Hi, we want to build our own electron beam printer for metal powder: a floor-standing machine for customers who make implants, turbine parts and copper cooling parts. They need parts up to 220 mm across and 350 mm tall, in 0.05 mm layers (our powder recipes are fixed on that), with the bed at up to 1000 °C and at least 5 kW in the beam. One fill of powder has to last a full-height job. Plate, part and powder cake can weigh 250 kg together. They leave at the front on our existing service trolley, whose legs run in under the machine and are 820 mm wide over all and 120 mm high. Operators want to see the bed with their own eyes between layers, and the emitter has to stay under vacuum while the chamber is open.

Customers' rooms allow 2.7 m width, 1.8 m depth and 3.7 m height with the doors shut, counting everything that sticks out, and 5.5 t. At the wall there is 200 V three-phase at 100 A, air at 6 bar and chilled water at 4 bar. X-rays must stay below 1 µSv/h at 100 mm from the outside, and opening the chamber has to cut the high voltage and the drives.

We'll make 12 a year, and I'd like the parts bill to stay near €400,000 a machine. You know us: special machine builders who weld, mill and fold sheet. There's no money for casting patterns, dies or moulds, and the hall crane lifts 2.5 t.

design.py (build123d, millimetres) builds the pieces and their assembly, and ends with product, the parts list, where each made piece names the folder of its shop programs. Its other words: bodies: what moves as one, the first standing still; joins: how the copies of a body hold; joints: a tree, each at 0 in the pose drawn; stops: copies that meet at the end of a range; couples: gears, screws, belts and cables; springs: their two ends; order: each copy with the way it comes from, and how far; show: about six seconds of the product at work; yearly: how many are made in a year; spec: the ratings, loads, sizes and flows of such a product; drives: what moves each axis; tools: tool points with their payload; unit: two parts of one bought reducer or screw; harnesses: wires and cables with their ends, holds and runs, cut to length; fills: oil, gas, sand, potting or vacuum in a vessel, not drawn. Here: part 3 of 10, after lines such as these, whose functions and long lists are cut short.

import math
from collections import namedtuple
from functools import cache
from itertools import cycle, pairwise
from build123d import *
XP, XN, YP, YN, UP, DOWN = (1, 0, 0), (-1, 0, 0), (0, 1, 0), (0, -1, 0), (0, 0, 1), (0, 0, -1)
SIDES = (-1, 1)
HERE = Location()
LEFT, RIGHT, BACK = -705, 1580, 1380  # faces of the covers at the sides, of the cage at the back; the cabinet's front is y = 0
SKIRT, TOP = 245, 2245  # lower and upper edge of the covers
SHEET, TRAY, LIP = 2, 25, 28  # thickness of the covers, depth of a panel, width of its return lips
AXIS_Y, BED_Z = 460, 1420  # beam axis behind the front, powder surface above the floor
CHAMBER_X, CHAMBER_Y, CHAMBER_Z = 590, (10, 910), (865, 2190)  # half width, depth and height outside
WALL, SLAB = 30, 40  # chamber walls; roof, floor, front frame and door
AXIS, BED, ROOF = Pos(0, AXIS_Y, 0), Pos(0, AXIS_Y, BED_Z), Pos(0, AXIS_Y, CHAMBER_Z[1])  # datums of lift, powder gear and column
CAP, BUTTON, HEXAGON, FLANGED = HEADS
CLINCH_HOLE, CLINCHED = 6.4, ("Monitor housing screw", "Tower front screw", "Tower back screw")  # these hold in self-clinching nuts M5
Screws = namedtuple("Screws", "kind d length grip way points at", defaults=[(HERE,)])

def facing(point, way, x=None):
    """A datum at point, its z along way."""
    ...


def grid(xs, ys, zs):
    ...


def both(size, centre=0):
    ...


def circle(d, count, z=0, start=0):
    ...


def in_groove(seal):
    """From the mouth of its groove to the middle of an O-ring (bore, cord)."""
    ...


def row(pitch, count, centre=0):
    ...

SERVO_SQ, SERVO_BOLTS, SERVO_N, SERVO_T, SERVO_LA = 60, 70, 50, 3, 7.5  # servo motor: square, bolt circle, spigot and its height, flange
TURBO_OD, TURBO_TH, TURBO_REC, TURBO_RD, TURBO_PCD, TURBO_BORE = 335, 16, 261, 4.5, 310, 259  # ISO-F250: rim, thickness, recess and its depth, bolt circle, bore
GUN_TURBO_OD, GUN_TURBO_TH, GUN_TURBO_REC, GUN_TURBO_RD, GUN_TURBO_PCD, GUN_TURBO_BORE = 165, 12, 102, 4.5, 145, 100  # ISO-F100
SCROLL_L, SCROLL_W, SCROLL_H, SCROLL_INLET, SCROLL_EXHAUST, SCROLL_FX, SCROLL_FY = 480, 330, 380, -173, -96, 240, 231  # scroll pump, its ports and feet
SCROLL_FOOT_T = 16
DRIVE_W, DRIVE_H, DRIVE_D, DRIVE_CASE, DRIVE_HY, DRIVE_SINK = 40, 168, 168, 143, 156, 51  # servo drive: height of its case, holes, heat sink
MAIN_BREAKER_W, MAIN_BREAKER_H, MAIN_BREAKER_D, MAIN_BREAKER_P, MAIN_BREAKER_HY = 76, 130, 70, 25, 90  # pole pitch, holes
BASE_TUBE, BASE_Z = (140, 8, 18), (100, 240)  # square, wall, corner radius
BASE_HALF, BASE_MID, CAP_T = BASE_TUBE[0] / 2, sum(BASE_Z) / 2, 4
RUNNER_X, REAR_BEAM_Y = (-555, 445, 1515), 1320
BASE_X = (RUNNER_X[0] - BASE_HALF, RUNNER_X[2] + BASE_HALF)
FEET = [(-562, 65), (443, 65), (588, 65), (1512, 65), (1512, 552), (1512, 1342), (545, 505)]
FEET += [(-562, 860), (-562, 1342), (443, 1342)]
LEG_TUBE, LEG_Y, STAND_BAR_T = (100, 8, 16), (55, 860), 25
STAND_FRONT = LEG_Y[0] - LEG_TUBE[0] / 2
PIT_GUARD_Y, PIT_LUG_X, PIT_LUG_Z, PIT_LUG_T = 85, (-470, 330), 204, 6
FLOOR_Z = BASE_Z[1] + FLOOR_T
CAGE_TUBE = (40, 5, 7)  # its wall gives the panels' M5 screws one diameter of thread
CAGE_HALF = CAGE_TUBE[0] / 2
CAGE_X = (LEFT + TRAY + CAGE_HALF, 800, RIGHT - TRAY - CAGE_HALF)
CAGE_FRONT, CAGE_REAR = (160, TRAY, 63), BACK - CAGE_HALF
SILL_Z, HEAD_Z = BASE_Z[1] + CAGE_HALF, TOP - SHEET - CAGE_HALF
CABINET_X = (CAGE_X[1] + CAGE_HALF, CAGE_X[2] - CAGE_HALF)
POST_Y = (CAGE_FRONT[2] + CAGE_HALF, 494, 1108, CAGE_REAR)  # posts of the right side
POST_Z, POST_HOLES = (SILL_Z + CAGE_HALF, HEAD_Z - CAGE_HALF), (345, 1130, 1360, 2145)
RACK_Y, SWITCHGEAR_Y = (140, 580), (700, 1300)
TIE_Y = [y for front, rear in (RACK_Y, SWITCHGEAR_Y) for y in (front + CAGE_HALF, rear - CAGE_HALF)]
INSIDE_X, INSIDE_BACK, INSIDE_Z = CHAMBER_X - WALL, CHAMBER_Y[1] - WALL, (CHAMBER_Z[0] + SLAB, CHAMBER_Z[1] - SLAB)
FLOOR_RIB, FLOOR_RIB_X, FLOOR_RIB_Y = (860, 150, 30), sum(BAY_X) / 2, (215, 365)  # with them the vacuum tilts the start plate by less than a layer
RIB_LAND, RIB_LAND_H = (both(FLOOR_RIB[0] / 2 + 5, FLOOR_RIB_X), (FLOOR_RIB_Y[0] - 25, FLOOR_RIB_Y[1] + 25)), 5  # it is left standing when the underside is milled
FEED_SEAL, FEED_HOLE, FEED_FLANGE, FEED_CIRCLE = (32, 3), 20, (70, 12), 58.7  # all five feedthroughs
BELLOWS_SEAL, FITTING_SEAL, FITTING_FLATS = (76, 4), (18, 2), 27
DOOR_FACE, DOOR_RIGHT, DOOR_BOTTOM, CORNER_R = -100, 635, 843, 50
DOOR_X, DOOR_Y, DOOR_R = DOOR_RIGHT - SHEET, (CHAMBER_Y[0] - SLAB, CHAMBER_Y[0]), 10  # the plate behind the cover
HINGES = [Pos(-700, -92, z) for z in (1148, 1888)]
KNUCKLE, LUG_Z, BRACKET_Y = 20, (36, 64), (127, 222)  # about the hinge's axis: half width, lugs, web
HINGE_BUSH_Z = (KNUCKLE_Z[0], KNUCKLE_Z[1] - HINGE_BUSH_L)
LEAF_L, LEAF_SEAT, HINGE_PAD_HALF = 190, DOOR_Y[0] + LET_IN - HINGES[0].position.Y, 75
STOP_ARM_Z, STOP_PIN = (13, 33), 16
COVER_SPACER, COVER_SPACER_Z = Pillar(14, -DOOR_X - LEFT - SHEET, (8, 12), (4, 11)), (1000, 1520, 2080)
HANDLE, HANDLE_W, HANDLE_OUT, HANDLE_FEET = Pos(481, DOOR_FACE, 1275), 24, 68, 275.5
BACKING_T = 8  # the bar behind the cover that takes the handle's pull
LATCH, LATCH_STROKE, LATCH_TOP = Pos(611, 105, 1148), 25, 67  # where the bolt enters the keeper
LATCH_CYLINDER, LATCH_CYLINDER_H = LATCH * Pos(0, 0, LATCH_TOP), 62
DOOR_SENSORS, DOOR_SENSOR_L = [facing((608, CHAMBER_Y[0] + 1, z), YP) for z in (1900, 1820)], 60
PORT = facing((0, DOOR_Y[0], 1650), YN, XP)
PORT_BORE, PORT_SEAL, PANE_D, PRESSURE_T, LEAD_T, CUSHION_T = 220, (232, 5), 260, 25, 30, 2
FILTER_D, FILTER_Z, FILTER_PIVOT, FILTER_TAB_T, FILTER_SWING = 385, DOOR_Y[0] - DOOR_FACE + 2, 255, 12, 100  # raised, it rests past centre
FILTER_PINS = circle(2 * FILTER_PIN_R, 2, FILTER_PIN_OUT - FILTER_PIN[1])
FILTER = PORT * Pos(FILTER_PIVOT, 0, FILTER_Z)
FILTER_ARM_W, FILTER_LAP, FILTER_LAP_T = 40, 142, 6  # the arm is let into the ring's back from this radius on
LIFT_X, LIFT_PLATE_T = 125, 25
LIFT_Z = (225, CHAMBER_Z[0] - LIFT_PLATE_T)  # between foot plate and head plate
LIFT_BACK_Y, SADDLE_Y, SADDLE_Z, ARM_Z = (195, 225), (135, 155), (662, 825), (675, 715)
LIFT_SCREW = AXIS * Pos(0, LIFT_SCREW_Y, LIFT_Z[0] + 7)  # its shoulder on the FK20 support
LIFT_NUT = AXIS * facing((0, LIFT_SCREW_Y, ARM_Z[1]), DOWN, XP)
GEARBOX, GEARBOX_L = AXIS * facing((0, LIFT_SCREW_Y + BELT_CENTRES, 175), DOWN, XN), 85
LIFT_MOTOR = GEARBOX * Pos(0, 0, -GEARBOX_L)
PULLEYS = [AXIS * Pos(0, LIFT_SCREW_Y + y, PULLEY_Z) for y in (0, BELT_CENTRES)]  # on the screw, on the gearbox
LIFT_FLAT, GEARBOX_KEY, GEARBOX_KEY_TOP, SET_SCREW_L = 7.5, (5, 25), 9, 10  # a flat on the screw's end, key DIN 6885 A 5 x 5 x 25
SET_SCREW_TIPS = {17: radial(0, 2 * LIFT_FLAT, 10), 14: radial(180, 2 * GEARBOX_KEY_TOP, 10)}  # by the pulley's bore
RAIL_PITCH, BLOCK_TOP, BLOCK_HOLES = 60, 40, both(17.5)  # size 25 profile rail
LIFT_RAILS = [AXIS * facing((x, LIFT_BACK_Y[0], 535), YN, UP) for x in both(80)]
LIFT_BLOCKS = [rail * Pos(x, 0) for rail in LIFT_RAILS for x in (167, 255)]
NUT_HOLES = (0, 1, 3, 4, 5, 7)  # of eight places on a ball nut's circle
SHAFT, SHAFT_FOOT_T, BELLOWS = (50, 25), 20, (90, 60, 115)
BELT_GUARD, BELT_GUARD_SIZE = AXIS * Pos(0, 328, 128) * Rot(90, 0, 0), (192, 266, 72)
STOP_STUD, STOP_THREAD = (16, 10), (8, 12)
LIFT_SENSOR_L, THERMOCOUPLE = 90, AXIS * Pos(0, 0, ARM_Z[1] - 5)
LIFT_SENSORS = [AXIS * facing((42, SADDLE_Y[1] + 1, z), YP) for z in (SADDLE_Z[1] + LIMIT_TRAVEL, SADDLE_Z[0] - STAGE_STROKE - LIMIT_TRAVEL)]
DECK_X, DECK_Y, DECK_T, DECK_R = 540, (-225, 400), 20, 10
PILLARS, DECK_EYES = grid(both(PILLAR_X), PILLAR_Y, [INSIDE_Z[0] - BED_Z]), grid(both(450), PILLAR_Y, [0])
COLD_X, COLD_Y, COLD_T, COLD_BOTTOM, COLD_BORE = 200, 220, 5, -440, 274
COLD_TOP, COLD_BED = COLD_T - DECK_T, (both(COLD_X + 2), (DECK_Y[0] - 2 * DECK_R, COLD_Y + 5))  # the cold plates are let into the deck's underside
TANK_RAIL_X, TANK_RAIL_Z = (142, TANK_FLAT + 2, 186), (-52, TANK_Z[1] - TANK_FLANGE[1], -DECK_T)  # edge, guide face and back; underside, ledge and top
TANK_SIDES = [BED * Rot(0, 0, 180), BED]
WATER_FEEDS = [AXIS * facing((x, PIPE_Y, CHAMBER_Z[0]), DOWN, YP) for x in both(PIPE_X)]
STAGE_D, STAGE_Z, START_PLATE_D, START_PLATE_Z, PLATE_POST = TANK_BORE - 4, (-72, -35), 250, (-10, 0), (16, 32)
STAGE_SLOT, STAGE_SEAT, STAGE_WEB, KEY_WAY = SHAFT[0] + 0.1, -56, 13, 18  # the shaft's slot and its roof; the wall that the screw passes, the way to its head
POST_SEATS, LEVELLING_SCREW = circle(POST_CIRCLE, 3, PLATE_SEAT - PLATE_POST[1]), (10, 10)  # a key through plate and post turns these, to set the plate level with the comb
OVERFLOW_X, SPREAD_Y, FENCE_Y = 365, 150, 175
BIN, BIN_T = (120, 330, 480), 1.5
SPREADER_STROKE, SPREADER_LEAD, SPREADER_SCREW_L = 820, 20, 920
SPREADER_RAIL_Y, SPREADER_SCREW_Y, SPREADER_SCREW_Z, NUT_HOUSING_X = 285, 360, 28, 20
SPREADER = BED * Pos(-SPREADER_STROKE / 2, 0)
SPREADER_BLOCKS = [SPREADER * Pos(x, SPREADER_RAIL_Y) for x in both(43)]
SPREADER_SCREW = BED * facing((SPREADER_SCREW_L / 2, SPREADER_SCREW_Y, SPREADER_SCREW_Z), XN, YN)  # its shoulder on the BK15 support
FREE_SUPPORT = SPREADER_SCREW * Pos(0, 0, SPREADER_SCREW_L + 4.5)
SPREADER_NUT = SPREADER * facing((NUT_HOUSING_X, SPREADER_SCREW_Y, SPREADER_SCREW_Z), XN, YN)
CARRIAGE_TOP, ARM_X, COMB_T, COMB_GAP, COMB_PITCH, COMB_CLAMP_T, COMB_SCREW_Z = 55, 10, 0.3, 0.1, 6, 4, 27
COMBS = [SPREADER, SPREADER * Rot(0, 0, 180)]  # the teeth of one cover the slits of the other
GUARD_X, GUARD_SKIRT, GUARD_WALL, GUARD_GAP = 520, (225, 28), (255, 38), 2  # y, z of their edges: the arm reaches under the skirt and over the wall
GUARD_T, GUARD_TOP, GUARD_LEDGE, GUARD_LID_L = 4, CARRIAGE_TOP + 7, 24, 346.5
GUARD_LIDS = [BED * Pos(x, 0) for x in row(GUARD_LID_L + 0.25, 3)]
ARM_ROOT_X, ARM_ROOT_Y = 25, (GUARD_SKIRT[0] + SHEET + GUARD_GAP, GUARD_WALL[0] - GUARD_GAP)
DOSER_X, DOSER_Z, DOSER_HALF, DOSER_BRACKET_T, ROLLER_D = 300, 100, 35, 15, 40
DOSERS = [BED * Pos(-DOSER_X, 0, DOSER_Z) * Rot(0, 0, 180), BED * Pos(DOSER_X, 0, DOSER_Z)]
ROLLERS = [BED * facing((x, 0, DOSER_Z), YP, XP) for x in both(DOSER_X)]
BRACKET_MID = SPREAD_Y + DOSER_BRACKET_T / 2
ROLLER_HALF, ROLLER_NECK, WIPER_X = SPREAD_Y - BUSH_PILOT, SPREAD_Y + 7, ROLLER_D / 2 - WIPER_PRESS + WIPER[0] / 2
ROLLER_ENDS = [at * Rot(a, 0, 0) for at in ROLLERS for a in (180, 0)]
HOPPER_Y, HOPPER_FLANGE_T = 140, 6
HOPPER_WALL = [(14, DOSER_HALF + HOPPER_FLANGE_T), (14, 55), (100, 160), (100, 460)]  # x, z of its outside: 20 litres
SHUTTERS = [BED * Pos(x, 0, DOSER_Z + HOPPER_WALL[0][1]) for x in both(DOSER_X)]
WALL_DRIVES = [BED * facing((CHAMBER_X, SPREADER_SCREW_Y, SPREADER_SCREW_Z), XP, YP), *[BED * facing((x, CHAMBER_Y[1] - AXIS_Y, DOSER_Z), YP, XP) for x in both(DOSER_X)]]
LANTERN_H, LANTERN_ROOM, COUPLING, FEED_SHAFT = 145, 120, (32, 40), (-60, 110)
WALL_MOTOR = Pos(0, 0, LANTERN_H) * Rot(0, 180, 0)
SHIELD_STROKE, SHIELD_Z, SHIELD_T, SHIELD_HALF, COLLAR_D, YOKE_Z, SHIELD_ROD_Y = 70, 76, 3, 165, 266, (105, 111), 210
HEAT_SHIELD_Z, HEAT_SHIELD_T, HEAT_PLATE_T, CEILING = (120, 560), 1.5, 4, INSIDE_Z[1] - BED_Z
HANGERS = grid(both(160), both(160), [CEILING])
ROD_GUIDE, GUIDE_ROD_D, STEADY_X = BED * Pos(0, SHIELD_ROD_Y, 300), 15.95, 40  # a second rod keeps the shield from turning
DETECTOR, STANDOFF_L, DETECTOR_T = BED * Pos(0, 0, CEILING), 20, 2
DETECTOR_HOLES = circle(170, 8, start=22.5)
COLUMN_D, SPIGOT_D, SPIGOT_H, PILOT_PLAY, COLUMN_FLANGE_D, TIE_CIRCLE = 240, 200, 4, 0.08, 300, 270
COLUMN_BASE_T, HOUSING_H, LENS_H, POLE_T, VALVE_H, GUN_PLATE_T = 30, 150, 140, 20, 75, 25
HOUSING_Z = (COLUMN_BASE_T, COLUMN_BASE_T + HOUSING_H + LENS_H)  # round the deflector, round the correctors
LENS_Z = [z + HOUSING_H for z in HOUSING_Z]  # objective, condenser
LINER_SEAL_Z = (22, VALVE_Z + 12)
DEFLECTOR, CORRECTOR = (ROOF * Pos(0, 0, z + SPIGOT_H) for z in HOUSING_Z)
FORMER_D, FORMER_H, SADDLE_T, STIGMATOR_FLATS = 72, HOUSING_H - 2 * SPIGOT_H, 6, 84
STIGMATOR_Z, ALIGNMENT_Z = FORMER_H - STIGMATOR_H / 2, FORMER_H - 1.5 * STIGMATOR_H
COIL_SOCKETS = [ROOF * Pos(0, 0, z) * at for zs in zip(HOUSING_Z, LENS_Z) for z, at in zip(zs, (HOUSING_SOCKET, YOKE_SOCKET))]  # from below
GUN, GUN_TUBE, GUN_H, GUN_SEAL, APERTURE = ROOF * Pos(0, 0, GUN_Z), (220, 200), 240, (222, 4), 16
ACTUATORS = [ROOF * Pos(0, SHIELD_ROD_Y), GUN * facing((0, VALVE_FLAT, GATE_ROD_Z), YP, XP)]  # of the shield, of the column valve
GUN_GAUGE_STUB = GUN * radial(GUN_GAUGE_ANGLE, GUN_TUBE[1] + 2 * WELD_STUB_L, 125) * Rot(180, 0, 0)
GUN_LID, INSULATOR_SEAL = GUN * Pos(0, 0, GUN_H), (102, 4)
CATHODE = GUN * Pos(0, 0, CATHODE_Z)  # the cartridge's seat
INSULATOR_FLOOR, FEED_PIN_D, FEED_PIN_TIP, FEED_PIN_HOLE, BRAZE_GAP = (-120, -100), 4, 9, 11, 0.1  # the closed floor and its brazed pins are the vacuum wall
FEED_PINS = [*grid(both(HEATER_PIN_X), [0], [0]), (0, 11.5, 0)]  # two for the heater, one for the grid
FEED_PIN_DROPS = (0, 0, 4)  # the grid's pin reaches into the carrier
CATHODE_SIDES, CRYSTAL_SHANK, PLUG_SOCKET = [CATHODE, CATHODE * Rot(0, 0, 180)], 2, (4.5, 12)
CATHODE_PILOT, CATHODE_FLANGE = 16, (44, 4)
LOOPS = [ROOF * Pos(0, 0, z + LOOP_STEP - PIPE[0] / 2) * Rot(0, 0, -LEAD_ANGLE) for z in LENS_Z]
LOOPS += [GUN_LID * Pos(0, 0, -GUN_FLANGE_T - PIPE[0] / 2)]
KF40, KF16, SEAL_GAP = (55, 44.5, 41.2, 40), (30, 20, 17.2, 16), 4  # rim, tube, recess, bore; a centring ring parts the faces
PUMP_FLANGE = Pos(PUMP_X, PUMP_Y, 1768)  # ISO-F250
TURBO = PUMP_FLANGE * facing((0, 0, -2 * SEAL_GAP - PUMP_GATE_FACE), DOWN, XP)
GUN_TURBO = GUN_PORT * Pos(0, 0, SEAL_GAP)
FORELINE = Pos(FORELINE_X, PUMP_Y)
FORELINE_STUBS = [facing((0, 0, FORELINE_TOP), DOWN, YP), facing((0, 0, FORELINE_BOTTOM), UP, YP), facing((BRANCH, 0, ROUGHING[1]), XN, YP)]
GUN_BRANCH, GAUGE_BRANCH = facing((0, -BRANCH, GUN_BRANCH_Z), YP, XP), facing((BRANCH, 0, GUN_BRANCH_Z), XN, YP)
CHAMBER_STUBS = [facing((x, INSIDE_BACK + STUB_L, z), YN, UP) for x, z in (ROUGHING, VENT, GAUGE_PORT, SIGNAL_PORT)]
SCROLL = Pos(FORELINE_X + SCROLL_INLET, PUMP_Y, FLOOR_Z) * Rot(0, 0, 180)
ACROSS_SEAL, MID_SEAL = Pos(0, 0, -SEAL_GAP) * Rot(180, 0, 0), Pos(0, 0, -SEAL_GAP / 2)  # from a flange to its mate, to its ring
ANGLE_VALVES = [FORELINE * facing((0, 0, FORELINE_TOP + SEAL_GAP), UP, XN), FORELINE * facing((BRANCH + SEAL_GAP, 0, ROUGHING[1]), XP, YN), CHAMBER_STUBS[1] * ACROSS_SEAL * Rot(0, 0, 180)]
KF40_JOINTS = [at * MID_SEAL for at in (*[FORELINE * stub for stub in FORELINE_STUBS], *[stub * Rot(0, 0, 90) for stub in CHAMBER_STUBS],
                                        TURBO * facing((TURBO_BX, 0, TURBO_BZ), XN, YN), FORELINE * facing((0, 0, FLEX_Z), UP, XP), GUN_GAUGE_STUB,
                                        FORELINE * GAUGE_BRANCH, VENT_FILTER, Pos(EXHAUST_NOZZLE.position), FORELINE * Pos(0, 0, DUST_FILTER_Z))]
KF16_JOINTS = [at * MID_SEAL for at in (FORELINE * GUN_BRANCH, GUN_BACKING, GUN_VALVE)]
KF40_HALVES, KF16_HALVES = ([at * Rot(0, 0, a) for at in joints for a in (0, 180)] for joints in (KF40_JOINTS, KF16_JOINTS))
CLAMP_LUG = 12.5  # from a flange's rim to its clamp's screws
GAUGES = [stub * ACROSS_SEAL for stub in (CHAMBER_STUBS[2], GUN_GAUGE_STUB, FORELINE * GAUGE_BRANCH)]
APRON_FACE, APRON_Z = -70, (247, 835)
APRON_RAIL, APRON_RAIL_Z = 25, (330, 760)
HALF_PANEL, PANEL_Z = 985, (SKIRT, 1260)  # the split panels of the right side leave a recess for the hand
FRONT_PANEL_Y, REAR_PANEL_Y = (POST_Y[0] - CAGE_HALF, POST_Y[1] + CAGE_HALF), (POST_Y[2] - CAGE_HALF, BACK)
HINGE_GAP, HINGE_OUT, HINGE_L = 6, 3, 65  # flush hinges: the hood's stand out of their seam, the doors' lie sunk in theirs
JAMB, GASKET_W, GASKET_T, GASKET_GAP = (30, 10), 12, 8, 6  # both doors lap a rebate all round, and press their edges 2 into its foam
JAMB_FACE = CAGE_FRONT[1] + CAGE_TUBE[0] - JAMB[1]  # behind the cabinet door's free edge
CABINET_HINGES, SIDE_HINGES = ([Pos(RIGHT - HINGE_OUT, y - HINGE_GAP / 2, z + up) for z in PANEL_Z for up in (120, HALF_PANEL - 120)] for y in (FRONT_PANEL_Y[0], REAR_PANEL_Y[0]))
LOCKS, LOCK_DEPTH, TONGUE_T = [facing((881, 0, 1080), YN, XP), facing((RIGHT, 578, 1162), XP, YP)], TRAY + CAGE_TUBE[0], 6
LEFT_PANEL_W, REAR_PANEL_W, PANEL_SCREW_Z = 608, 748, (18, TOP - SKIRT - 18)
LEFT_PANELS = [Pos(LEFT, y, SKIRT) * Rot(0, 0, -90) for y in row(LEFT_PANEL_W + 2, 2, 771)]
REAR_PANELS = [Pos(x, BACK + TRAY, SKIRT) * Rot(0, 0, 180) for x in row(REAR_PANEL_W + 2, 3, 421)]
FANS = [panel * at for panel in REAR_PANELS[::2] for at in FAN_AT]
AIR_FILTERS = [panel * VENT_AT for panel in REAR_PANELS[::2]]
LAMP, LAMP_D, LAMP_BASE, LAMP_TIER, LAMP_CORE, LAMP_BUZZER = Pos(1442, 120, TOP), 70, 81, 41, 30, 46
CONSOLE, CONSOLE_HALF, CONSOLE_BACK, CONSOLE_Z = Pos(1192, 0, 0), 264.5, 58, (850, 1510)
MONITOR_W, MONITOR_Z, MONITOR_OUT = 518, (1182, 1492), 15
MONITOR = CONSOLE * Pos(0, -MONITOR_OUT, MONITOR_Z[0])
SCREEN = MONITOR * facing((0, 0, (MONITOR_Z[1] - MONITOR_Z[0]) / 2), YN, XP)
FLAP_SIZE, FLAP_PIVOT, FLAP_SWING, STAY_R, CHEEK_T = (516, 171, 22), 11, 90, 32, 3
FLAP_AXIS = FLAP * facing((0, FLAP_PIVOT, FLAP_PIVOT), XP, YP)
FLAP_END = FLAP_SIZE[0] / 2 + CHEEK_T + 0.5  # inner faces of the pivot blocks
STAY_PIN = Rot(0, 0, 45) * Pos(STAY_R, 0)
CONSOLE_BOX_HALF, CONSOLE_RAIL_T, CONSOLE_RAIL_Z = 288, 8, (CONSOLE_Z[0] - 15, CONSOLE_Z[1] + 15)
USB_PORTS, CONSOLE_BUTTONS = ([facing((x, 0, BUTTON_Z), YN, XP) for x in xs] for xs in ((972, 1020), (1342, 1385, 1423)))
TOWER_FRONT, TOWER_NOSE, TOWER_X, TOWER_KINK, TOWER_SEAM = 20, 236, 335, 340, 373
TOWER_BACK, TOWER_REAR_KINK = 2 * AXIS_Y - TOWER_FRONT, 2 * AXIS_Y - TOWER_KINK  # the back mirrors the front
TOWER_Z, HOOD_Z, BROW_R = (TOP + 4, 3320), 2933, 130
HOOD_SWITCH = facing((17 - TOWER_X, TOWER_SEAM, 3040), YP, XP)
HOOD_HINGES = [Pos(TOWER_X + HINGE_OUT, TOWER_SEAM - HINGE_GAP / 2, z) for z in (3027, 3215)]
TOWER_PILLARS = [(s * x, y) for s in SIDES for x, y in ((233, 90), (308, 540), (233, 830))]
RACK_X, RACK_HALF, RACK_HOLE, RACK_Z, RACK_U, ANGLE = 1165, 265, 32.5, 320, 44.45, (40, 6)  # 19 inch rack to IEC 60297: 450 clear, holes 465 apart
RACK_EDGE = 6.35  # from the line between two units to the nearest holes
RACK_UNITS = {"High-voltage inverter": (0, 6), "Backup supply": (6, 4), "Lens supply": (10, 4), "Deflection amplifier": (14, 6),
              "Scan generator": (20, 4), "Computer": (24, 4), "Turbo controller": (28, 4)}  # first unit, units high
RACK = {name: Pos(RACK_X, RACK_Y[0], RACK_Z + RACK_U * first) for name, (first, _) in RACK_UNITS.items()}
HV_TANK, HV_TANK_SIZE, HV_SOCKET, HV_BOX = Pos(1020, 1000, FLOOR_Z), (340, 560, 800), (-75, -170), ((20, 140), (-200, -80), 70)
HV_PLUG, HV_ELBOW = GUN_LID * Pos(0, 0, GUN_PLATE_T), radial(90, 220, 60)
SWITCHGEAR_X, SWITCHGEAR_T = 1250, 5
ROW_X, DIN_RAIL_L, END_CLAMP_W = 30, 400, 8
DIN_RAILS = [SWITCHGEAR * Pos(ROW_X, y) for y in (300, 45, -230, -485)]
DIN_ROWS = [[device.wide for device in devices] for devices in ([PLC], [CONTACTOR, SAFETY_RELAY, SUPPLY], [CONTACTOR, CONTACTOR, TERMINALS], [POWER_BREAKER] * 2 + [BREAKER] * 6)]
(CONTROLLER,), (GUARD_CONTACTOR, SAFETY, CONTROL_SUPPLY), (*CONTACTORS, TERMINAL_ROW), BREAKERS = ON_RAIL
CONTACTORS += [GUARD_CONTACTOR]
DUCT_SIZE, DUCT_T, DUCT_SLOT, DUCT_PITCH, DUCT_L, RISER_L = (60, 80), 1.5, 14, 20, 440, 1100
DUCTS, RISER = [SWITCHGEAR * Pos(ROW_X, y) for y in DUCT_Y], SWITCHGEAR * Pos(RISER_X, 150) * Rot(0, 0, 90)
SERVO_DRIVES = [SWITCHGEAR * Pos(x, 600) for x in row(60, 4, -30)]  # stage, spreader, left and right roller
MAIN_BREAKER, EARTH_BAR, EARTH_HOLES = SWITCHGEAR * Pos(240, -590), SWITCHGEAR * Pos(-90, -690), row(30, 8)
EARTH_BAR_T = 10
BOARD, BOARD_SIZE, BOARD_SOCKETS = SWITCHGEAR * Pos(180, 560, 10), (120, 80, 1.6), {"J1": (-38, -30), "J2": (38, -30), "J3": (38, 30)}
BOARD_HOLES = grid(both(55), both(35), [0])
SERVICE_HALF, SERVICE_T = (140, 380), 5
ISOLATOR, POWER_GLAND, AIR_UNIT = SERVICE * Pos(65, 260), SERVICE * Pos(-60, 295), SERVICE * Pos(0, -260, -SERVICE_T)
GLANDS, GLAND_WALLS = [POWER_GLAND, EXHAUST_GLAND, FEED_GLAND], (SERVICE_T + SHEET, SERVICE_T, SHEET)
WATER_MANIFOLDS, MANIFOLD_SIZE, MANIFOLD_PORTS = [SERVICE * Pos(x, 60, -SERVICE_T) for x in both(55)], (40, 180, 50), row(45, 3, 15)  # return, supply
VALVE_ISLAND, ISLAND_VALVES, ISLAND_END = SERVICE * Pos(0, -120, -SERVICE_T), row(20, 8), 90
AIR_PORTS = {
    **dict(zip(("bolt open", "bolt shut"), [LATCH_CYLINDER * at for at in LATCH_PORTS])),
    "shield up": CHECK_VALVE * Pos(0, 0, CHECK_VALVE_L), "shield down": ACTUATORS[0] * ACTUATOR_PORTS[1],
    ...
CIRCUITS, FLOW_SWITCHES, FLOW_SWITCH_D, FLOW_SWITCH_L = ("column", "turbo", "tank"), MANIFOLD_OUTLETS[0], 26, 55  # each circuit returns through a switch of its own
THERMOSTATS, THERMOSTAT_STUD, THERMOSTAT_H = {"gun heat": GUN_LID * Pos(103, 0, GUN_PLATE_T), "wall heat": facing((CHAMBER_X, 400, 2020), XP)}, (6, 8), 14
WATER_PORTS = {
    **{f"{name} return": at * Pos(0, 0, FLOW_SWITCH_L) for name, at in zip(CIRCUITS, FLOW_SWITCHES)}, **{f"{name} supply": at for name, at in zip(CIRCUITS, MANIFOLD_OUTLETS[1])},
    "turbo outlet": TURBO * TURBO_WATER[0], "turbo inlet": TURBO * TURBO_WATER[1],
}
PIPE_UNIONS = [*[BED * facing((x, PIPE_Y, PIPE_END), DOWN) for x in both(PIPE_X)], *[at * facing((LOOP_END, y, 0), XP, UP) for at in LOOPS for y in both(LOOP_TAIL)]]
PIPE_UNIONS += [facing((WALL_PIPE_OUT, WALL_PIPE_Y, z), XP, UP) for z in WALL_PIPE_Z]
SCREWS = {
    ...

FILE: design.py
    "Chamber bolt": Screws(HEXAGON, 16, 50, STAND_BAR_T, DOWN, grid([x + 10 for x in RUNNER_X[:2]], row(280, 3, AXIS_Y), [CHAMBER_Z[0] - STAND_BAR_T])),
    "Hinge bracket screw": Screws(CAP, 12, 50, 27, XN, grid([KNUCKLE - 27], (162, 202), both(40)), HINGES),
    "Hinge leaf screw": Screws(CAP, 12, 50, 34, YN, grid((130, 170), [LEAF_SEAT - 34], both(15)), HINGES),
    "Stop arm screw": Screws(CAP, 8, 50, 35, YP, grid(row(21, 3, 61), [35 - KNUCKLE], [sum(STOP_ARM_Z) / 2 - 1]), HINGES[:1]),
    "Keeper screw": Screws(CAP, 8, 50, SLAB, YN, grid([LATCH.position.X], [DOOR_Y[0]], both(10, LATCH.position.Z))),
    "Latch block screw": Screws(CAP, 8, 50, 31, XP, grid([10], both(19), both(39)), [LATCH]),
    "Latch cylinder screw": Screws(CAP, 4, 75, LATCH_CYLINDER_H, UP, grid(both(13), both(13), [LATCH_CYLINDER_H]), [LATCH_CYLINDER]),
    "Viewport screw": Screws(CAP, 8, 25, 15, UP, circle(310, 8, 15, 22.5), [PORT]),
    "Guard ring screw": Screws(CAP, 5, 16, 8, DOWN, circle(262, 4, -SLAB - 8, 45), [PORT]),
    "Filter arm screw": Screws(BUTTON, 4, 10, 3.5, DOWN, grid([FILTER_LAP + 15 - FILTER_PIVOT], both(10), [2.5]), [FILTER]),
    "Handle screw": Screws(CAP, 6, 20, SHEET + BACKING_T, YP, grid([0], [SHEET + BACKING_T], both(HANDLE_FEET)), [HANDLE]),
    "Door cover screw": Screws(BUTTON, 4, 10, SHEET, XP, grid([DOOR_RIGHT], [-15], (1355, 1470, 1645, 1760))),
    "Door spacer screw": Screws(BUTTON, 4, 10, SHEET, XN, grid([LEFT], [-10], COVER_SPACER_Z)),
    "Lift bolt": Screws(CAP, 12, 50, LIFT_PLATE_T, DOWN, grid(both(100), [95], [LIFT_Z[1]]) + grid(both(70), (245, 282), [LIFT_Z[1]]), [AXIS]),
    "Lift foot screw": Screws(CAP, 10, 40, LIFT_PLATE_T, DOWN,
                              grid((-105, -57, 57, 105), [sum(LIFT_BACK_Y) / 2], [LIFT_Z[0] - LIFT_PLATE_T]) + grid(both(LIFT_X - 20), [275], [LIFT_Z[0] - LIFT_PLATE_T]), [AXIS]),
    "Lift rail screw": Screws(CAP, 6, 25, 13, UP, grid(row(RAIL_PITCH, 10), [0], [13]), LIFT_RAILS),
    "Saddle screw": Screws(CAP, 6, 20, 13, UP, grid(BLOCK_HOLES, BLOCK_HOLES, [BLOCK_TOP + 13]), LIFT_BLOCKS),
    "Lift arm screw": Screws(CAP, 10, 40, 20, YP, grid(both(42), [SADDLE_Y[1]], both(10, sum(ARM_Z) / 2)), [AXIS]),
    "Lift nut screw": Screws(CAP, 6, 20, 10, DOWN, [circle(51, 8, -10)[k] for k in NUT_HOLES], [LIFT_NUT]),
    "Lift support screw": Screws(CAP, 6, 25, 12, DOWN, circle(70, 4, -44, 45), [LIFT_SCREW]),
    "Motor mount screw": Screws(CAP, 8, 50, 35, UP, grid(both(47), both(24), [10]), [GEARBOX]),
    "Gearbox screw": Screws(CAP, 5, 16, 8, UP, circle(52, 4, 8, 45), [GEARBOX]),
    "Lift motor screw": Screws(CAP, 5, 16, SERVO_LA, DOWN, circle(SERVO_BOLTS, 4, -SERVO_LA, 45), [LIFT_MOTOR]),
    "Belt guard screw": Screws(BUTTON, 5, 8, SHEET, YN, grid(both(80), [BELT_GUARD_SIZE[2] - SHEET], (18, 158)), [BELT_GUARD]),
    "Hub screw": Screws(CAP, 5, 16, 6.5, XP, [(6, -12, 14)], [LIFT_MOTOR]),
    "Shaft foot screw": Screws(CAP, 8, 40, 30, DOWN, circle(76, 4, ARM_Z[1] - 30, 45), [AXIS]),
    "Bellows flange screw": Screws(CAP, 8, 25, 15, DOWN, circle(112, 6, CHAMBER_Z[0] - 15), [AXIS]),
    "Deck screw": Screws(CAP, 10, 40, 9, UP, [(x, y, 9 - DECK_T) for x, y, _ in PILLARS], [BED]),
    "Tank rail screw": Screws(CAP, 8, 50, COLD_TOP - TANK_RAIL_Z[0], DOWN, grid([sum(TANK_RAIL_X[1:]) / 2], both(COLD_Y - 20), [TANK_RAIL_Z[0]]), TANK_SIDES),
    "Cold plate screw": Screws(BUTTON, 5, 16, 11, UP, grid([40], both(COLD_Y - 25), [COLD_TOP + 11]), TANK_SIDES),
    "Stage screw": Screws(CAP, 8, 25, STAGE_WEB, YN, [(0, -SHAFT[0] / 2 - STAGE_WEB, (STAGE_Z[0] + STAGE_SEAT) / 2)], [BED]),
    "Fence screw": Screws(CAP, 5, 16, 7, UP, grid(row(360, 3), both(FENCE_Y), [7]), [BED]),
    "Spreader rail screw": Screws(CAP, 6, 25, 13, UP, grid(row(RAIL_PITCH, 17), [SPREADER_RAIL_Y], [13]), [BED]),
    "Carriage screw": Screws(CAP, 6, 16, 8.5, UP, grid(BLOCK_HOLES, BLOCK_HOLES, [BLOCK_TOP + 8.5]), SPREADER_BLOCKS),
    "Spreader nut screw": Screws(CAP, 6, 20, 10, DOWN, [circle(47, 8, -10)[k] for k in NUT_HOLES], [SPREADER_NUT]),
    "Spreader arm screw": Screws(CAP, 6, 20, 8.5, UP, grid(both(15), [sum(ARM_ROOT_Y) / 2], [BLOCK_TOP + 8.5]), [SPREADER]),
    "Comb screw": Screws(BUTTON, 4, 10, COMB_T + COMB_CLAMP_T, XP, grid([ARM_X + COMB_T + COMB_CLAMP_T], row(65, 5), [COMB_SCREW_Z]), COMBS),
    "Fixed support screw": Screws(CAP, 6, 50, 38, YP, grid(both(27), [10], (-8, -23)), [SPREADER_SCREW]),
    "Free support screw": Screws(CAP, 6, 50, 38, YP, grid(both(27), [10], [0]), [FREE_SUPPORT]),
    "Screw guard screw": Screws(BUTTON, 6, 12, GUARD_T, YP, grid(row(450, 3), [DECK_Y[1] + GUARD_T], [-DECK_T / 2]), [BED]),
    "Guard lid screw": Screws(BUTTON, 4, 6, SHEET, UP, grid(both(120), [DECK_Y[1] - GUARD_LEDGE + 8], [GUARD_TOP + SHEET]), GUARD_LIDS),
    "Guard wall screw": Screws(BUTTON, 5, 8, SHEET, UP, grid(row(450, 3), [GUARD_WALL[0] - 12], [SHEET]), [BED]),
    "Doser foot screw": Screws(CAP, 8, 40, DECK_T, DOWN, grid((182, 228), both(BRACKET_MID), [-DOSER_Z - DECK_T]), DOSERS),
    "Doser end screw": Screws(CAP, 6, 25, DOSER_BRACKET_T, YP, grid(both(26), [SPREAD_Y + DOSER_BRACKET_T], [-20]), [at * Rot(0, 0, a) for at in DOSERS for a in (0, 180)]),
    "Hopper screw": Screws(CAP, 6, 16, HOPPER_FLANGE_T, UP, grid(both(26), both(BRACKET_MID), [DOSER_HALF + HOPPER_FLANGE_T]), DOSERS),
    "Feedthrough screw": Screws(CAP, 6, 25, FEED_FLANGE[1], UP, circle(FEED_CIRCLE, 6, FEED_FLANGE[1]), WALL_DRIVES),
    "Lantern screw": Screws(CAP, 6, 20, 10, UP, circle(108, 4, 10, 45), WALL_DRIVES),
    "Wall motor screw": Screws(CAP, 5, 16, SERVO_LA, UP, circle(SERVO_BOLTS, 4, LANTERN_H + SERVO_LA, 45), WALL_DRIVES),
    "Hanger screw": Screws(CAP, 6, 16, HEAT_PLATE_T, DOWN, [(x, y, HEAT_SHIELD_Z[1]) for x, y, _ in HANGERS], [BED]),
    "Rod guide screw": Screws(CAP, 8, 40, 20, YN, grid(both(32), [INSIDE_BACK - AXIS_Y - SHIELD_ROD_Y - 20], [0]), [ROD_GUIDE]),
    "Yoke screw": Screws(CAP, 8, 20, 6, DOWN, grid((0, STEADY_X), [SHIELD_ROD_Y], [YOKE_Z[0]]), [BED]),
    "Detector screw": Screws(BUTTON, 4, 10, DETECTOR_T, DOWN, [(x, y, -STANDOFF_L - DETECTOR_T) for x, y, _ in DETECTOR_HOLES], [DETECTOR]),
    "Column bolt": Screws(CAP, 12, 50, COLUMN_BASE_T, UP, circle(310, 6, COLUMN_BASE_T, 30), [ROOF]),
    "Former screw": Screws(FLANGED, 6, 20, 10, UP, circle(150, 3, 10), [DEFLECTOR, CORRECTOR]),  # the flange spreads the load on the laminate
    "Pole screw": Screws(CAP, 6, 25, 13, UP, circle((COLUMN_D + SPIGOT_D) / 2, 3, LENS_H - POLE_T + 13, 90), [ROOF * Pos(0, 0, z) for z in LENS_Z]),
    "Actuator screw": Screws(CAP, 6, 25, FEED_FLANGE[1], UP, circle(FEED_CIRCLE, 6, FEED_FLANGE[1]), ACTUATORS),
    "Anode screw": Screws(BUTTON, 5, 16, 8, UP, circle(76, 4, GUN_PLATE_T + 8, 45), [GUN]),
    "Cathode screw": Screws(BUTTON, 4, 10, CATHODE_FLANGE[1], DOWN, circle(34, 2, -CATHODE_FLANGE[1]), [CATHODE]),
    "Gun lid screw": Screws(CAP, 8, 40, GUN_PLATE_T, UP, circle(254, 6, GUN_PLATE_T), [GUN_LID]),
    "Plug screw": Screws(CAP, 8, 25, 12, UP, circle(150, 4, GUN_PLATE_T + 12, 45), [GUN_LID]),
    "Gun turbo bolt": Screws(HEXAGON, 8, 25, GUN_TURBO_TH + SEAL_GAP, UP, circle(GUN_TURBO_PCD, 8, GUN_TURBO_TH, 22.5), [GUN_TURBO]),
    "Pump gate bolt": Screws(HEXAGON, 10, 30, TURBO_TH + SEAL_GAP, UP, circle(TURBO_PCD, 12, TURBO_TH, 15), [PUMP_FLANGE]),
    "Turbo bolt": Screws(HEXAGON, 10, 30, TURBO_TH + SEAL_GAP, UP, circle(TURBO_PCD, 12, TURBO_TH, 15), [TURBO]),
    "KF40 clamp screw": Screws(CAP, 5, 16, 9.5, YP, [(KF40[0] / 2 + CLAMP_LUG, 9, 0)], KF40_HALVES),
    "KF16 clamp screw": Screws(CAP, 5, 16, 9.5, YP, [(KF16[0] / 2 + CLAMP_LUG, 9, 0)], KF16_HALVES),
    "Scroll pump screw": Screws(HEXAGON, 8, 25, SCROLL_FOOT_T, UP, grid(both(SCROLL_FX / 2), both(SCROLL_FY / 2), [SCROLL_FOOT_T]), [SCROLL]),
    "Apron rail screw": Screws(CAP, 8, 40, APRON_RAIL, YN, grid(RUNNER_X[:2], [STAND_FRONT - APRON_RAIL], APRON_RAIL_Z)),
    "Lower cover right screw": Screws(BUTTON, 4, 10, SHEET, XP, grid([DOOR_RIGHT], [-12], APRON_RAIL_Z)),
    "Lower cover left screw": Screws(BUTTON, 4, 10, SHEET, XN, grid([LEFT], [-12], APRON_RAIL_Z)),
    "Jamb screw": Screws(CAP, 5, 45, CAGE_TUBE[0], YP, grid([CAGE_X[0]], [CAGE_FRONT[0] + CAGE_TUBE[0]], POST_HOLES)),
    "Strip screw": Screws(CAP, 5, 45, CAGE_TUBE[0], YP, grid([CAGE_X[1]], [CAGE_FRONT[1] + CAGE_TUBE[0]], POST_HOLES)),
    "Side panel screw": Screws(CAP, 5, 45, CAGE_TUBE[0], XN, grid([CABINET_X[1]], POST_Y, POST_HOLES)),
    "Left panel screw": Screws(BUTTON, 5, 8, SHEET, YN, grid(both(220), [TRAY - SHEET], PANEL_SCREW_Z), LEFT_PANELS),
    "Rear panel screw": Screws(BUTTON, 5, 8, SHEET, YN, grid(both(280), [TRAY - SHEET], PANEL_SCREW_Z), REAR_PANELS),
    "Chamber top screw": Screws(BUTTON, 5, 8, SHEET, UP, grid((CAGE_X[0], CAGE_X[1] - 10), (200, 750, 1250), [TOP]) + grid((-200, 350), [CAGE_REAR], [TOP])),
    "Cabinet top screw": Screws(BUTTON, 5, 8, SHEET, UP, grid((CAGE_X[1] + 10, CAGE_X[2]), (200, 750, 1250), [TOP]) + grid([1170], [CAGE_REAR], [TOP])),
    "Lamp screw": Screws(BUTTON, 4, 10, SHEET, DOWN, circle(30, 3, -SHEET), [LAMP]),
    "Panel hinge screw": Screws(BUTTON, 4, 6, SHEET, YP, grid([-13], [HINGE_GAP / 2 + SHEET], both(22)), CABINET_HINGES + SIDE_HINGES),
    "Tower hinge screw": Screws(BUTTON, 4, 6, SHEET, YP, grid([-13], [HINGE_GAP / 2 + SHEET], both(22)), HOOD_HINGES),
    "Hood switch screw": Screws(BUTTON, 4, 10, SHEET, DOWN, grid([0], both(12), [0]), [HOOD_SWITCH]),
    "Tongue screw": Screws(BUTTON, 5, 16, TONGUE_T, DOWN, [(0, 0, -LOCK_DEPTH - TONGUE_T)], LOCKS),
    "Monitor housing screw": Screws(BUTTON, 5, 8, SHEET, YP, grid(both(MONITOR_W / 2 - 20), [CONSOLE_BACK + SHEET], (1230, 1445)), [CONSOLE]),

    "Console screw": Screws(BUTTON, 5, 8, SHEET, YP, grid(row(250, 3), [CONSOLE_RAIL_T + 2 * SHEET], CONSOLE_RAIL_Z), [CONSOLE]),
    "Monitor screw": Screws(BUTTON, 4, 10, SHEET, DOWN, grid(both(50), both(50), [-MONITOR_OUT - CONSOLE_BACK - SHEET]), [SCREEN]),
    "Monitor grip screw": Screws(BUTTON, 4, 10, SHEET, UP, grid(both(180), [14], [SHEET]), [MONITOR]),
    "Pivot block screw": Screws(BUTTON, 5, 8, SHEET, XP, grid([CONSOLE_BACK + SHEET - FLAP_PIVOT], (-10, 42), both(FLAP_END + 10)), [FLAP_AXIS]),
    "Tower screw": Screws(CAP, 8, 20, TOWER_Z[0] - TOP + SHEET, UP, [(x, y, TOWER_Z[0]) for x, y in TOWER_PILLARS]),
    "Tower front screw": Screws(BUTTON, 5, 8, SHEET, YP, grid(both(TOWER_X - 17), [TOWER_SEAM + SHEET], both(280, 2590))),
    "Tower back screw": Screws(BUTTON, 5, 8, SHEET, YP, grid(both(TOWER_NOSE - 21), [TOWER_BACK + SHEET], row(480, 3, 2785))),
    "Rack screw": Screws(BUTTON, 6, 12, 3, YN, [tuple(RACK[name].position + Vector(x, -3, z))
                                                for name, (_, high) in RACK_UNITS.items() for x in both(RACK_HALF - RACK_HOLE) for z in [RACK_U * (high - 1) + RACK_EDGE]]),  # the slides carry the weight
    "High-voltage tank screw": Screws(CAP, 8, 20, 11, UP, grid(both(130), both(HV_TANK_SIZE[1] / 2 + 22), [11]), [HV_TANK]),
    "Mounting plate screw": Screws(BUTTON, 6, 12, SWITCHGEAR_T, XP,
                                   grid([SWITCHGEAR_X + SWITCHGEAR_T], (SWITCHGEAR_Y[0] + RACK_HOLE, SWITCHGEAR_Y[1] - RACK_HOLE), [RACK_Z + RACK_U * u + RACK_EDGE for u in (7, 23, 39)])),
    "DIN rail screw": Screws(BUTTON, 5, 8, 1, UP, grid(both(180), [0], [1]), DIN_RAILS),
    "Duct screw": Screws(BUTTON, 5, 8, DUCT_T, UP, grid(both(180), [0], [DUCT_T]), DUCTS),
    "Riser screw": Screws(BUTTON, 5, 8, DUCT_T, UP, grid(row(480, 3), [0], [DUCT_T]), [RISER]),
    "Servo drive screw": Screws(BUTTON, 4, 10, 3, UP, grid([0], both(DRIVE_HY / 2), [3]), SERVO_DRIVES),
    "Main breaker screw": Screws(CAP, 4, 75, MAIN_BREAKER_D, UP, grid(both(MAIN_BREAKER_P / 2), both(MAIN_BREAKER_HY / 2), [MAIN_BREAKER_D]), [MAIN_BREAKER]),
    "Earth bar screw": Screws(CAP, 5, 16, EARTH_BAR_T, UP, grid(both(140), [0], [EARTH_BAR_T]), [EARTH_BAR]),
    "Earth lug screw": Screws(BUTTON, 5, 8, 0, UP, grid(EARTH_HOLES[:-1], [0], [EARTH_BAR_T]), [EARTH_BAR]),
    "Earth feed screw": Screws(CAP, 8, 20, 0, UP, [(EARTH_HOLES[-1], 0, EARTH_BAR_T)], [EARTH_BAR]),
    "Board screw": Screws(BUTTON, 3, 6, BOARD_SIZE[2], UP, [(x, y, BOARD_SIZE[2]) for x, y, _ in BOARD_HOLES], [BOARD]),
    "Isolator screw": Screws(CAP, 5, 16, SERVICE_T + 3, UP, grid(both(34), both(34), [3]), [ISOLATOR]),
    "Water manifold screw": Screws(BUTTON, 6, 12, SERVICE_T, UP, grid([0], both(75), [SERVICE_T]), WATER_MANIFOLDS),
    "Air unit screw": Screws(BUTTON, 5, 16, SERVICE_T, UP, grid(both(30), [0], [SERVICE_T]), [AIR_UNIT]),
    "Valve island screw": Screws(BUTTON, 5, 16, SERVICE_T, UP, grid(both(ISLAND_END), [0], [SERVICE_T]), [VALVE_ISLAND]),
}


def seats(name, within=HERE):
    """Where the screws of that name sit, seen from the datum within."""
    s = SCREWS[name]
    return [within.inverse() * at * facing(p, s.way) for at in s.at for p in s.points]


# ---- Where the pieces stand of which there are several
PLACES = {
    "Base cap": [*[facing((x, 0, BASE_MID), YP, XP) for x in RUNNER_X], *[facing((x, REAR_BEAM_Y, BASE_MID), XP, YP) for x in (BASE_X[0], BASE_X[1] - CAP_T)]],
    "Foot boss": [Pos(x, y, BASE_Z[0]) for x, y in FEET],
    "Foot nut": [Pos(x, y, BASE_Z[0] - 15) for x, y in FEET],
    "Foot stud": [Pos(x, y) for x, y in FEET],
    "Foot pad": [Pos(x, y) for x, y in FEET],
    "Leg": [Pos(x, y, BASE_Z[1]) for y in LEG_Y for x in RUNNER_X[:2]],
    "Stand bar": [Pos(x, 0, CHAMBER_Z[0]) for x in RUNNER_X[:2]],
    "Pit guard lug": [Pos(x, PIT_GUARD_Y + SHEET, PIT_LUG_Z) for x in PIT_LUG_X],
    "Cross rail": [facing((CABINET_X[0], y, z), XP, YP) for y, z in [(POST_Y[0], SILL_Z), *[(y, HEAD_Z) for y in (POST_Y[0], *TIE_Y)]]],
    "Post": [*[Pos(CAGE_X[2], y, POST_Z[0]) for y in POST_Y], *[Pos(CAGE_X[k], y, POST_Z[0]) * Rot(0, 0, 90) for k in (1, 0) for y in (CAGE_FRONT[k] + CAGE_HALF, CAGE_REAR)]],
    "Door jamb": [Pos(CABINET_X[0] + JAMB[0] / 2, JAMB_FACE + JAMB[1] / 2, POST_Z[0]),
                  *[Pos(RIGHT - TRAY - JAMB[1] / 2, y, POST_Z[0]) * Rot(0, 0, 90) for y in (FRONT_PANEL_Y[1] + JAMB[0] / 2, REAR_PANEL_Y[0] - JAMB[0] / 2)]],
    "Chamber rib": [*[Pos(s * CHAMBER_X, 525, z) * Rot(0, 0, -90 * s) for s in SIDES for z in (1320, 1740)], *[Pos(0, CHAMBER_Y[1], z) for z in (1250, 1720)]],
    "Hinge pad": HINGES,
    "Floor rib": [Pos(FLOOR_RIB_X, y, CHAMBER_Z[0] - RIB_LAND_H) for y in FLOOR_RIB_Y],
    "Door sensor": DOOR_SENSORS,
    "Lift sensor": LIFT_SENSORS,
    "Hinge bracket": HINGES,
    "Hinge pin": [at * Pos(0, 0, -LUG_Z[1]) for at in HINGES],
    "Hinge bush": [at * Pos(0, 0, z) for at in HINGES for z in HINGE_BUSH_Z],
    "Hinge washer": [at * Pos(0, 0, -LUG_Z[0]) for at in HINGES],
    "Door rib": [Pos(0, DOOR_Y[0], z) for z in (1080, 1380, 1860, 2040)],
    "Glass cushion": [PORT * Pos(0, 0, z) for z in (PRESSURE_T, PRESSURE_T + CUSHION_T + LEAD_T)],
    "Dowel pin": [*[FILTER * Pos(p) for p in FILTER_PINS], *[FLAP_AXIS * at * Pos(0, 0, z - 10) for z in both(FLAP_END + 6.7) for at in (HERE, STAY_PIN)]],
    "Cover spacer": [facing((-DOOR_X, -10, z), XN) for z in COVER_SPACER_Z],
    "Door cover cap": [Pos(0, 0, z) for z in (DOOR_BOTTOM, TOP - SHEET)],
    "Lift cheek": [AXIS * Pos(x, LIFT_BACK_Y[1], 0) for x in both(LIFT_X - 20)],
    "Stop stud": [AXIS * facing((0, sum(SADDLE_Y) / 2, LIFT_Z[1]), DOWN), AXIS * Pos(0, sum(SADDLE_Y) / 2, LIFT_Z[0]),
                  *[BED * Pos(x, 321) for x in both(SPREADER_STROKE / 2 + NUT_HOUSING_X + STOP_STUD[0] / 2)]],
    "Lift rail": LIFT_RAILS,
    "Lift block": LIFT_BLOCKS,
    "Deck pillar": [BED * Pos(p) for p in PILLARS],
    "Fence": [BED * Pos(0, y) for y in both(FENCE_Y)],
    "Tank rail": TANK_SIDES,
    "Cold plate": TANK_SIDES,
    "Water feedthrough": WATER_FEEDS,
    "Fitting seal": [at * in_groove(FITTING_SEAL) for at in (*[feed * Rot(180, 0, 0) for feed in WATER_FEEDS], THERMOCOUPLE)],
    "Levelling screw": [BED * Pos(p) for p in POST_SEATS],
    "Plate post": [BED * Pos(p) for p in POST_SEATS],
    "Bin wall": [AXIS * Pos(x, 0, INSIDE_Z[0] + BIN_T) * Rot(0, 0, a) for x in both(OVERFLOW_X) for a in (0, 180)],
    "Bin floor": [AXIS * Pos(x, 0, INSIDE_Z[0]) for x in both(OVERFLOW_X)],
    "Spreader block": SPREADER_BLOCKS,
    "Comb": COMBS,
    "Comb clamp": COMBS,
    "Guard lid": GUARD_LIDS,
    "Doser housing": DOSERS,
    "Doser bracket": [at * Pos(0, y) for at in DOSERS for y in both(BRACKET_MID)],
    "Dosing roller": ROLLERS,
    "Doser wiper": [at * Pos(x, 0) for at in DOSERS for x in both(WIPER_X)],
    "Bearing bush": ROLLER_ENDS,
    "Roller bearing outer": [at * Pos(0, 0, ROLLER_NECK) for at in ROLLER_ENDS],
    "Roller bearing inner": [at * Pos(0, 0, ROLLER_NECK) for at in ROLLER_ENDS],
    "Roller seal": [at * Pos(0, 0, ROLLER_HALF) for at in ROLLER_ENDS],
    "Hopper flange": DOSERS,
    "Hopper shutter": SHUTTERS,
    "Hopper wall": [at * Rot(0, 0, a) for at in DOSERS for a in (0, 180)],
    "Hopper end": [at * Rot(0, 0, a) for at in DOSERS for a in (0, 180)],
    "Hopper lid": [at * Pos(0, 0, HOPPER_WALL[-1][1]) for at in DOSERS],
    "Feedthrough seal": [at * in_groove(FEED_SEAL) for at in WALL_DRIVES + ACTUATORS],
    "Feedthrough housing": WALL_DRIVES,
    "Feedthrough shaft": [at * Pos(0, 0, FEED_SHAFT[0]) for at in WALL_DRIVES],
    "Set screw": [at * tip * Pos(0, 0, SET_SCREW_L) for at, tip in zip(PULLEYS, SET_SCREW_TIPS.values())],
    "Inner coupling": [at * Pos(0, 0, FEED_SHAFT[0] - 21) for at in WALL_DRIVES],
    "Motor coupling": [at * WALL_MOTOR * Pos(0, 0, 12) for at in WALL_DRIVES],
    "Wall motor case": [at * WALL_MOTOR for at in WALL_DRIVES],
    "Wall motor shaft": [at * WALL_MOTOR for at in WALL_DRIVES],
    "Lantern": WALL_DRIVES,
    "Shield hanger": [BED * facing(p, DOWN) for p in HANGERS],
    "Rod guide bush": [ROD_GUIDE * Pos(x, 0, -12.5) for x in (0, STEADY_X)],
    "Shield rod": [BED * Pos(x, SHIELD_ROD_Y) for x in (0, STEADY_X)],
    "Detector standoff": [DETECTOR * facing(p, DOWN) for p in DETECTOR_HOLES],
    "Detector plate": [DETECTOR * Rot(0, 0, a) for a in (0, 90, 180, 270)],
    "Liner seal": [ROOF * Pos(0, 0, z) for z in LINER_SEAL_Z],
    "Column housing": [ROOF * Pos(0, 0, z) for z in HOUSING_Z],
    "X deflection coil": [DEFLECTOR * Rot(0, 0, a) for a in (90, 270)],
    "Y deflection coil": [DEFLECTOR * Rot(0, 0, a) for a in (0, 180)],
    "Lens yoke": [ROOF * Pos(0, 0, z) for z in LENS_Z],
    "Cooling loop": LOOPS,
    "Lens coil": [ROOF * Pos(0, 0, z + POLE_T) for z in LENS_Z],
    "Pole plate": [ROOF * Pos(0, 0, z + LENS_H - POLE_T) for z in LENS_Z],
    "Corrector coil": [CORRECTOR * Rot(0, 0, 360 / count * k) * facing((STIGMATOR_FLATS / 2, 0, z), XP) for count, z in ((8, STIGMATOR_Z), (4, ALIGNMENT_Z)) for k in range(count)],
    "Actuator case": ACTUATORS,
    "Actuator rod": ACTUATORS,
    "Tie rod": [ROOF * Pos(p) for p in circle(TIE_CIRCLE, 6, 6)],
    "Tie rod nut": [GUN * Pos(p) * Rot(0, 0, 30) for p in circle(TIE_CIRCLE, 6, GUN_PLATE_T)],
    "Gun seal": [at * in_groove(GUN_SEAL) for at in (GUN, GUN_LID)],
    "Feed pin": [HV_PLUG * Pos(x, y, INSULATOR_FLOOR[0] - low) for (x, y, _), low in zip(FEED_PINS, FEED_PIN_DROPS)],
    "Cathode post": CATHODE_SIDES,
    "Cathode heater": CATHODE_SIDES,
    "Pump ring": [PUMP_FLANGE * MID_SEAL, TURBO * MID_SEAL],
    "KF40 ring": KF40_JOINTS,
    "KF16 ring": KF16_JOINTS,
    "Chamber stub": CHAMBER_STUBS[1:],
    "Foreline stub": [*[FORELINE * at for at in FORELINE_STUBS], GUN_GAUGE_STUB, FORELINE * GAUGE_BRANCH],
    "Gauge head": GAUGES,
    "Coil socket": COIL_SOCKETS,
    "KF40 clamp": KF40_HALVES,
    "KF16 clamp": KF16_HALVES,
    "Angle valve": ANGLE_VALVES,
    "Apron rail": [Pos(0, STAND_FRONT, z) for z in APRON_RAIL_Z],
    "Lower cover cap": [Pos(0, 0, z) for z in (APRON_Z[0], APRON_Z[1] - SHEET)],
    **{f"{end} {kind} panel": [Pos(RIGHT, sum(ys) / 2, z) * Rot(0, 0, 90)]
       for end, ys in (("Front", FRONT_PANEL_Y), ("Rear", REAR_PANEL_Y)) for kind, z in zip(("grip", "side"), PANEL_Z)},
    "Left panel": LEFT_PANELS,
    "Rear panel": REAR_PANELS[::2],
    "Fan": FANS,
    "Air filter": AIR_FILTERS,
    "Cabinet door cap": [Pos(0, 0, z) for z in (SKIRT, TOP - SHEET)],
    "Fixed leaf": [*CABINET_HINGES, *SIDE_HINGES, *HOOD_HINGES],
    "Moving leaf": [*CABINET_HINGES, *SIDE_HINGES, *HOOD_HINGES],
    "Lock body": LOCKS,
    "Lock barrel": LOCKS,
    "Lock nut": [at * Pos(0, 0, -SHEET - 5) for at in LOCKS],
    "Lock tongue": [at * Pos(0, 0, -LOCK_DEPTH) for at in LOCKS],
    "Console rail": [CONSOLE * Pos(0, SHEET, z) for z in CONSOLE_RAIL_Z],
    "USB socket": USB_PORTS,
    "Flap cheek": [FLAP_AXIS * Pos(0, 0, z) for z in both((FLAP_SIZE[0] + CHEEK_T) / 2)],
    "Pivot block": [FLAP_AXIS * Pos(0, 0, z) for z in both(FLAP_END + 10)],
    "Tower pillar": [Pos(x, y, CHAMBER_Z[1]) for x, y in TOWER_PILLARS],
    "Tower post": [Pos(x, AXIS_Y + 25, TOWER_Z[0]) for x in both(TOWER_X - SHEET - CAGE_HALF)],
    "Clinch nut": [at * facing((0, 0, -SCREWS[name].grip - SHEET), DOWN) for name in CLINCHED for at in seats(name)],
    "Rack angle": [Pos(x, y, FLOOR_Z) * Rot(0, 0, a)
                   for x, y, a in ((RACK_X - RACK_HALF, RACK_Y[0], 0), (RACK_X + RACK_HALF, RACK_Y[0], 90), (RACK_X - RACK_HALF, RACK_Y[1], 270),
                                   (RACK_X + RACK_HALF, RACK_Y[1], 180), (SWITCHGEAR_X, SWITCHGEAR_Y[0], 90), (SWITCHGEAR_X, SWITCHGEAR_Y[1], 180))],
    "Rack slide": [at * Pos(0, (RACK_Y[1] - RACK_Y[0]) / 2, 1) * Rot(0, 0, a) * Pos(ANGLE[1] - RACK_HALF, 0) for a in (0, 180) for at in RACK.values()],
    "DIN rail": DIN_RAILS,
    "Wiring duct": DUCTS,
    "End clamp": [rail * Pos(x, 0, 2) for rail, ws in zip(DIN_RAILS, DIN_ROWS) for x in both((sum(ws) + END_CLAMP_W) / 2)],
    "Board standoff": [BOARD * Pos(x, y, -10) for x, y, _ in BOARD_HOLES],
    "Contactor": CONTACTORS,
    "Branch breaker": BREAKERS[2:],
    "Duct cover": DUCTS,
    "Servo drive": SERVO_DRIVES,
    "Gland": GLANDS,
    "Gland nut": [at * Pos(0, 0, -wall - 8) * Rot(0, 0, 30) for at, wall in zip(GLANDS, GLAND_WALLS)],
    "Water manifold": WATER_MANIFOLDS,
    "Manifold plug": [at * facing((0, MANIFOLD_SIZE[1] / 2, -26), YP) for at in WATER_MANIFOLDS],
    "Flow switch": FLOW_SWITCHES,
    "Thermostat": list(THERMOSTATS.values()),
    "Air fitting": list(AIR_PORTS.values()),
    "Water fitting": list(WATER_PORTS.values()),
    "Pipe union": PIPE_UNIONS,
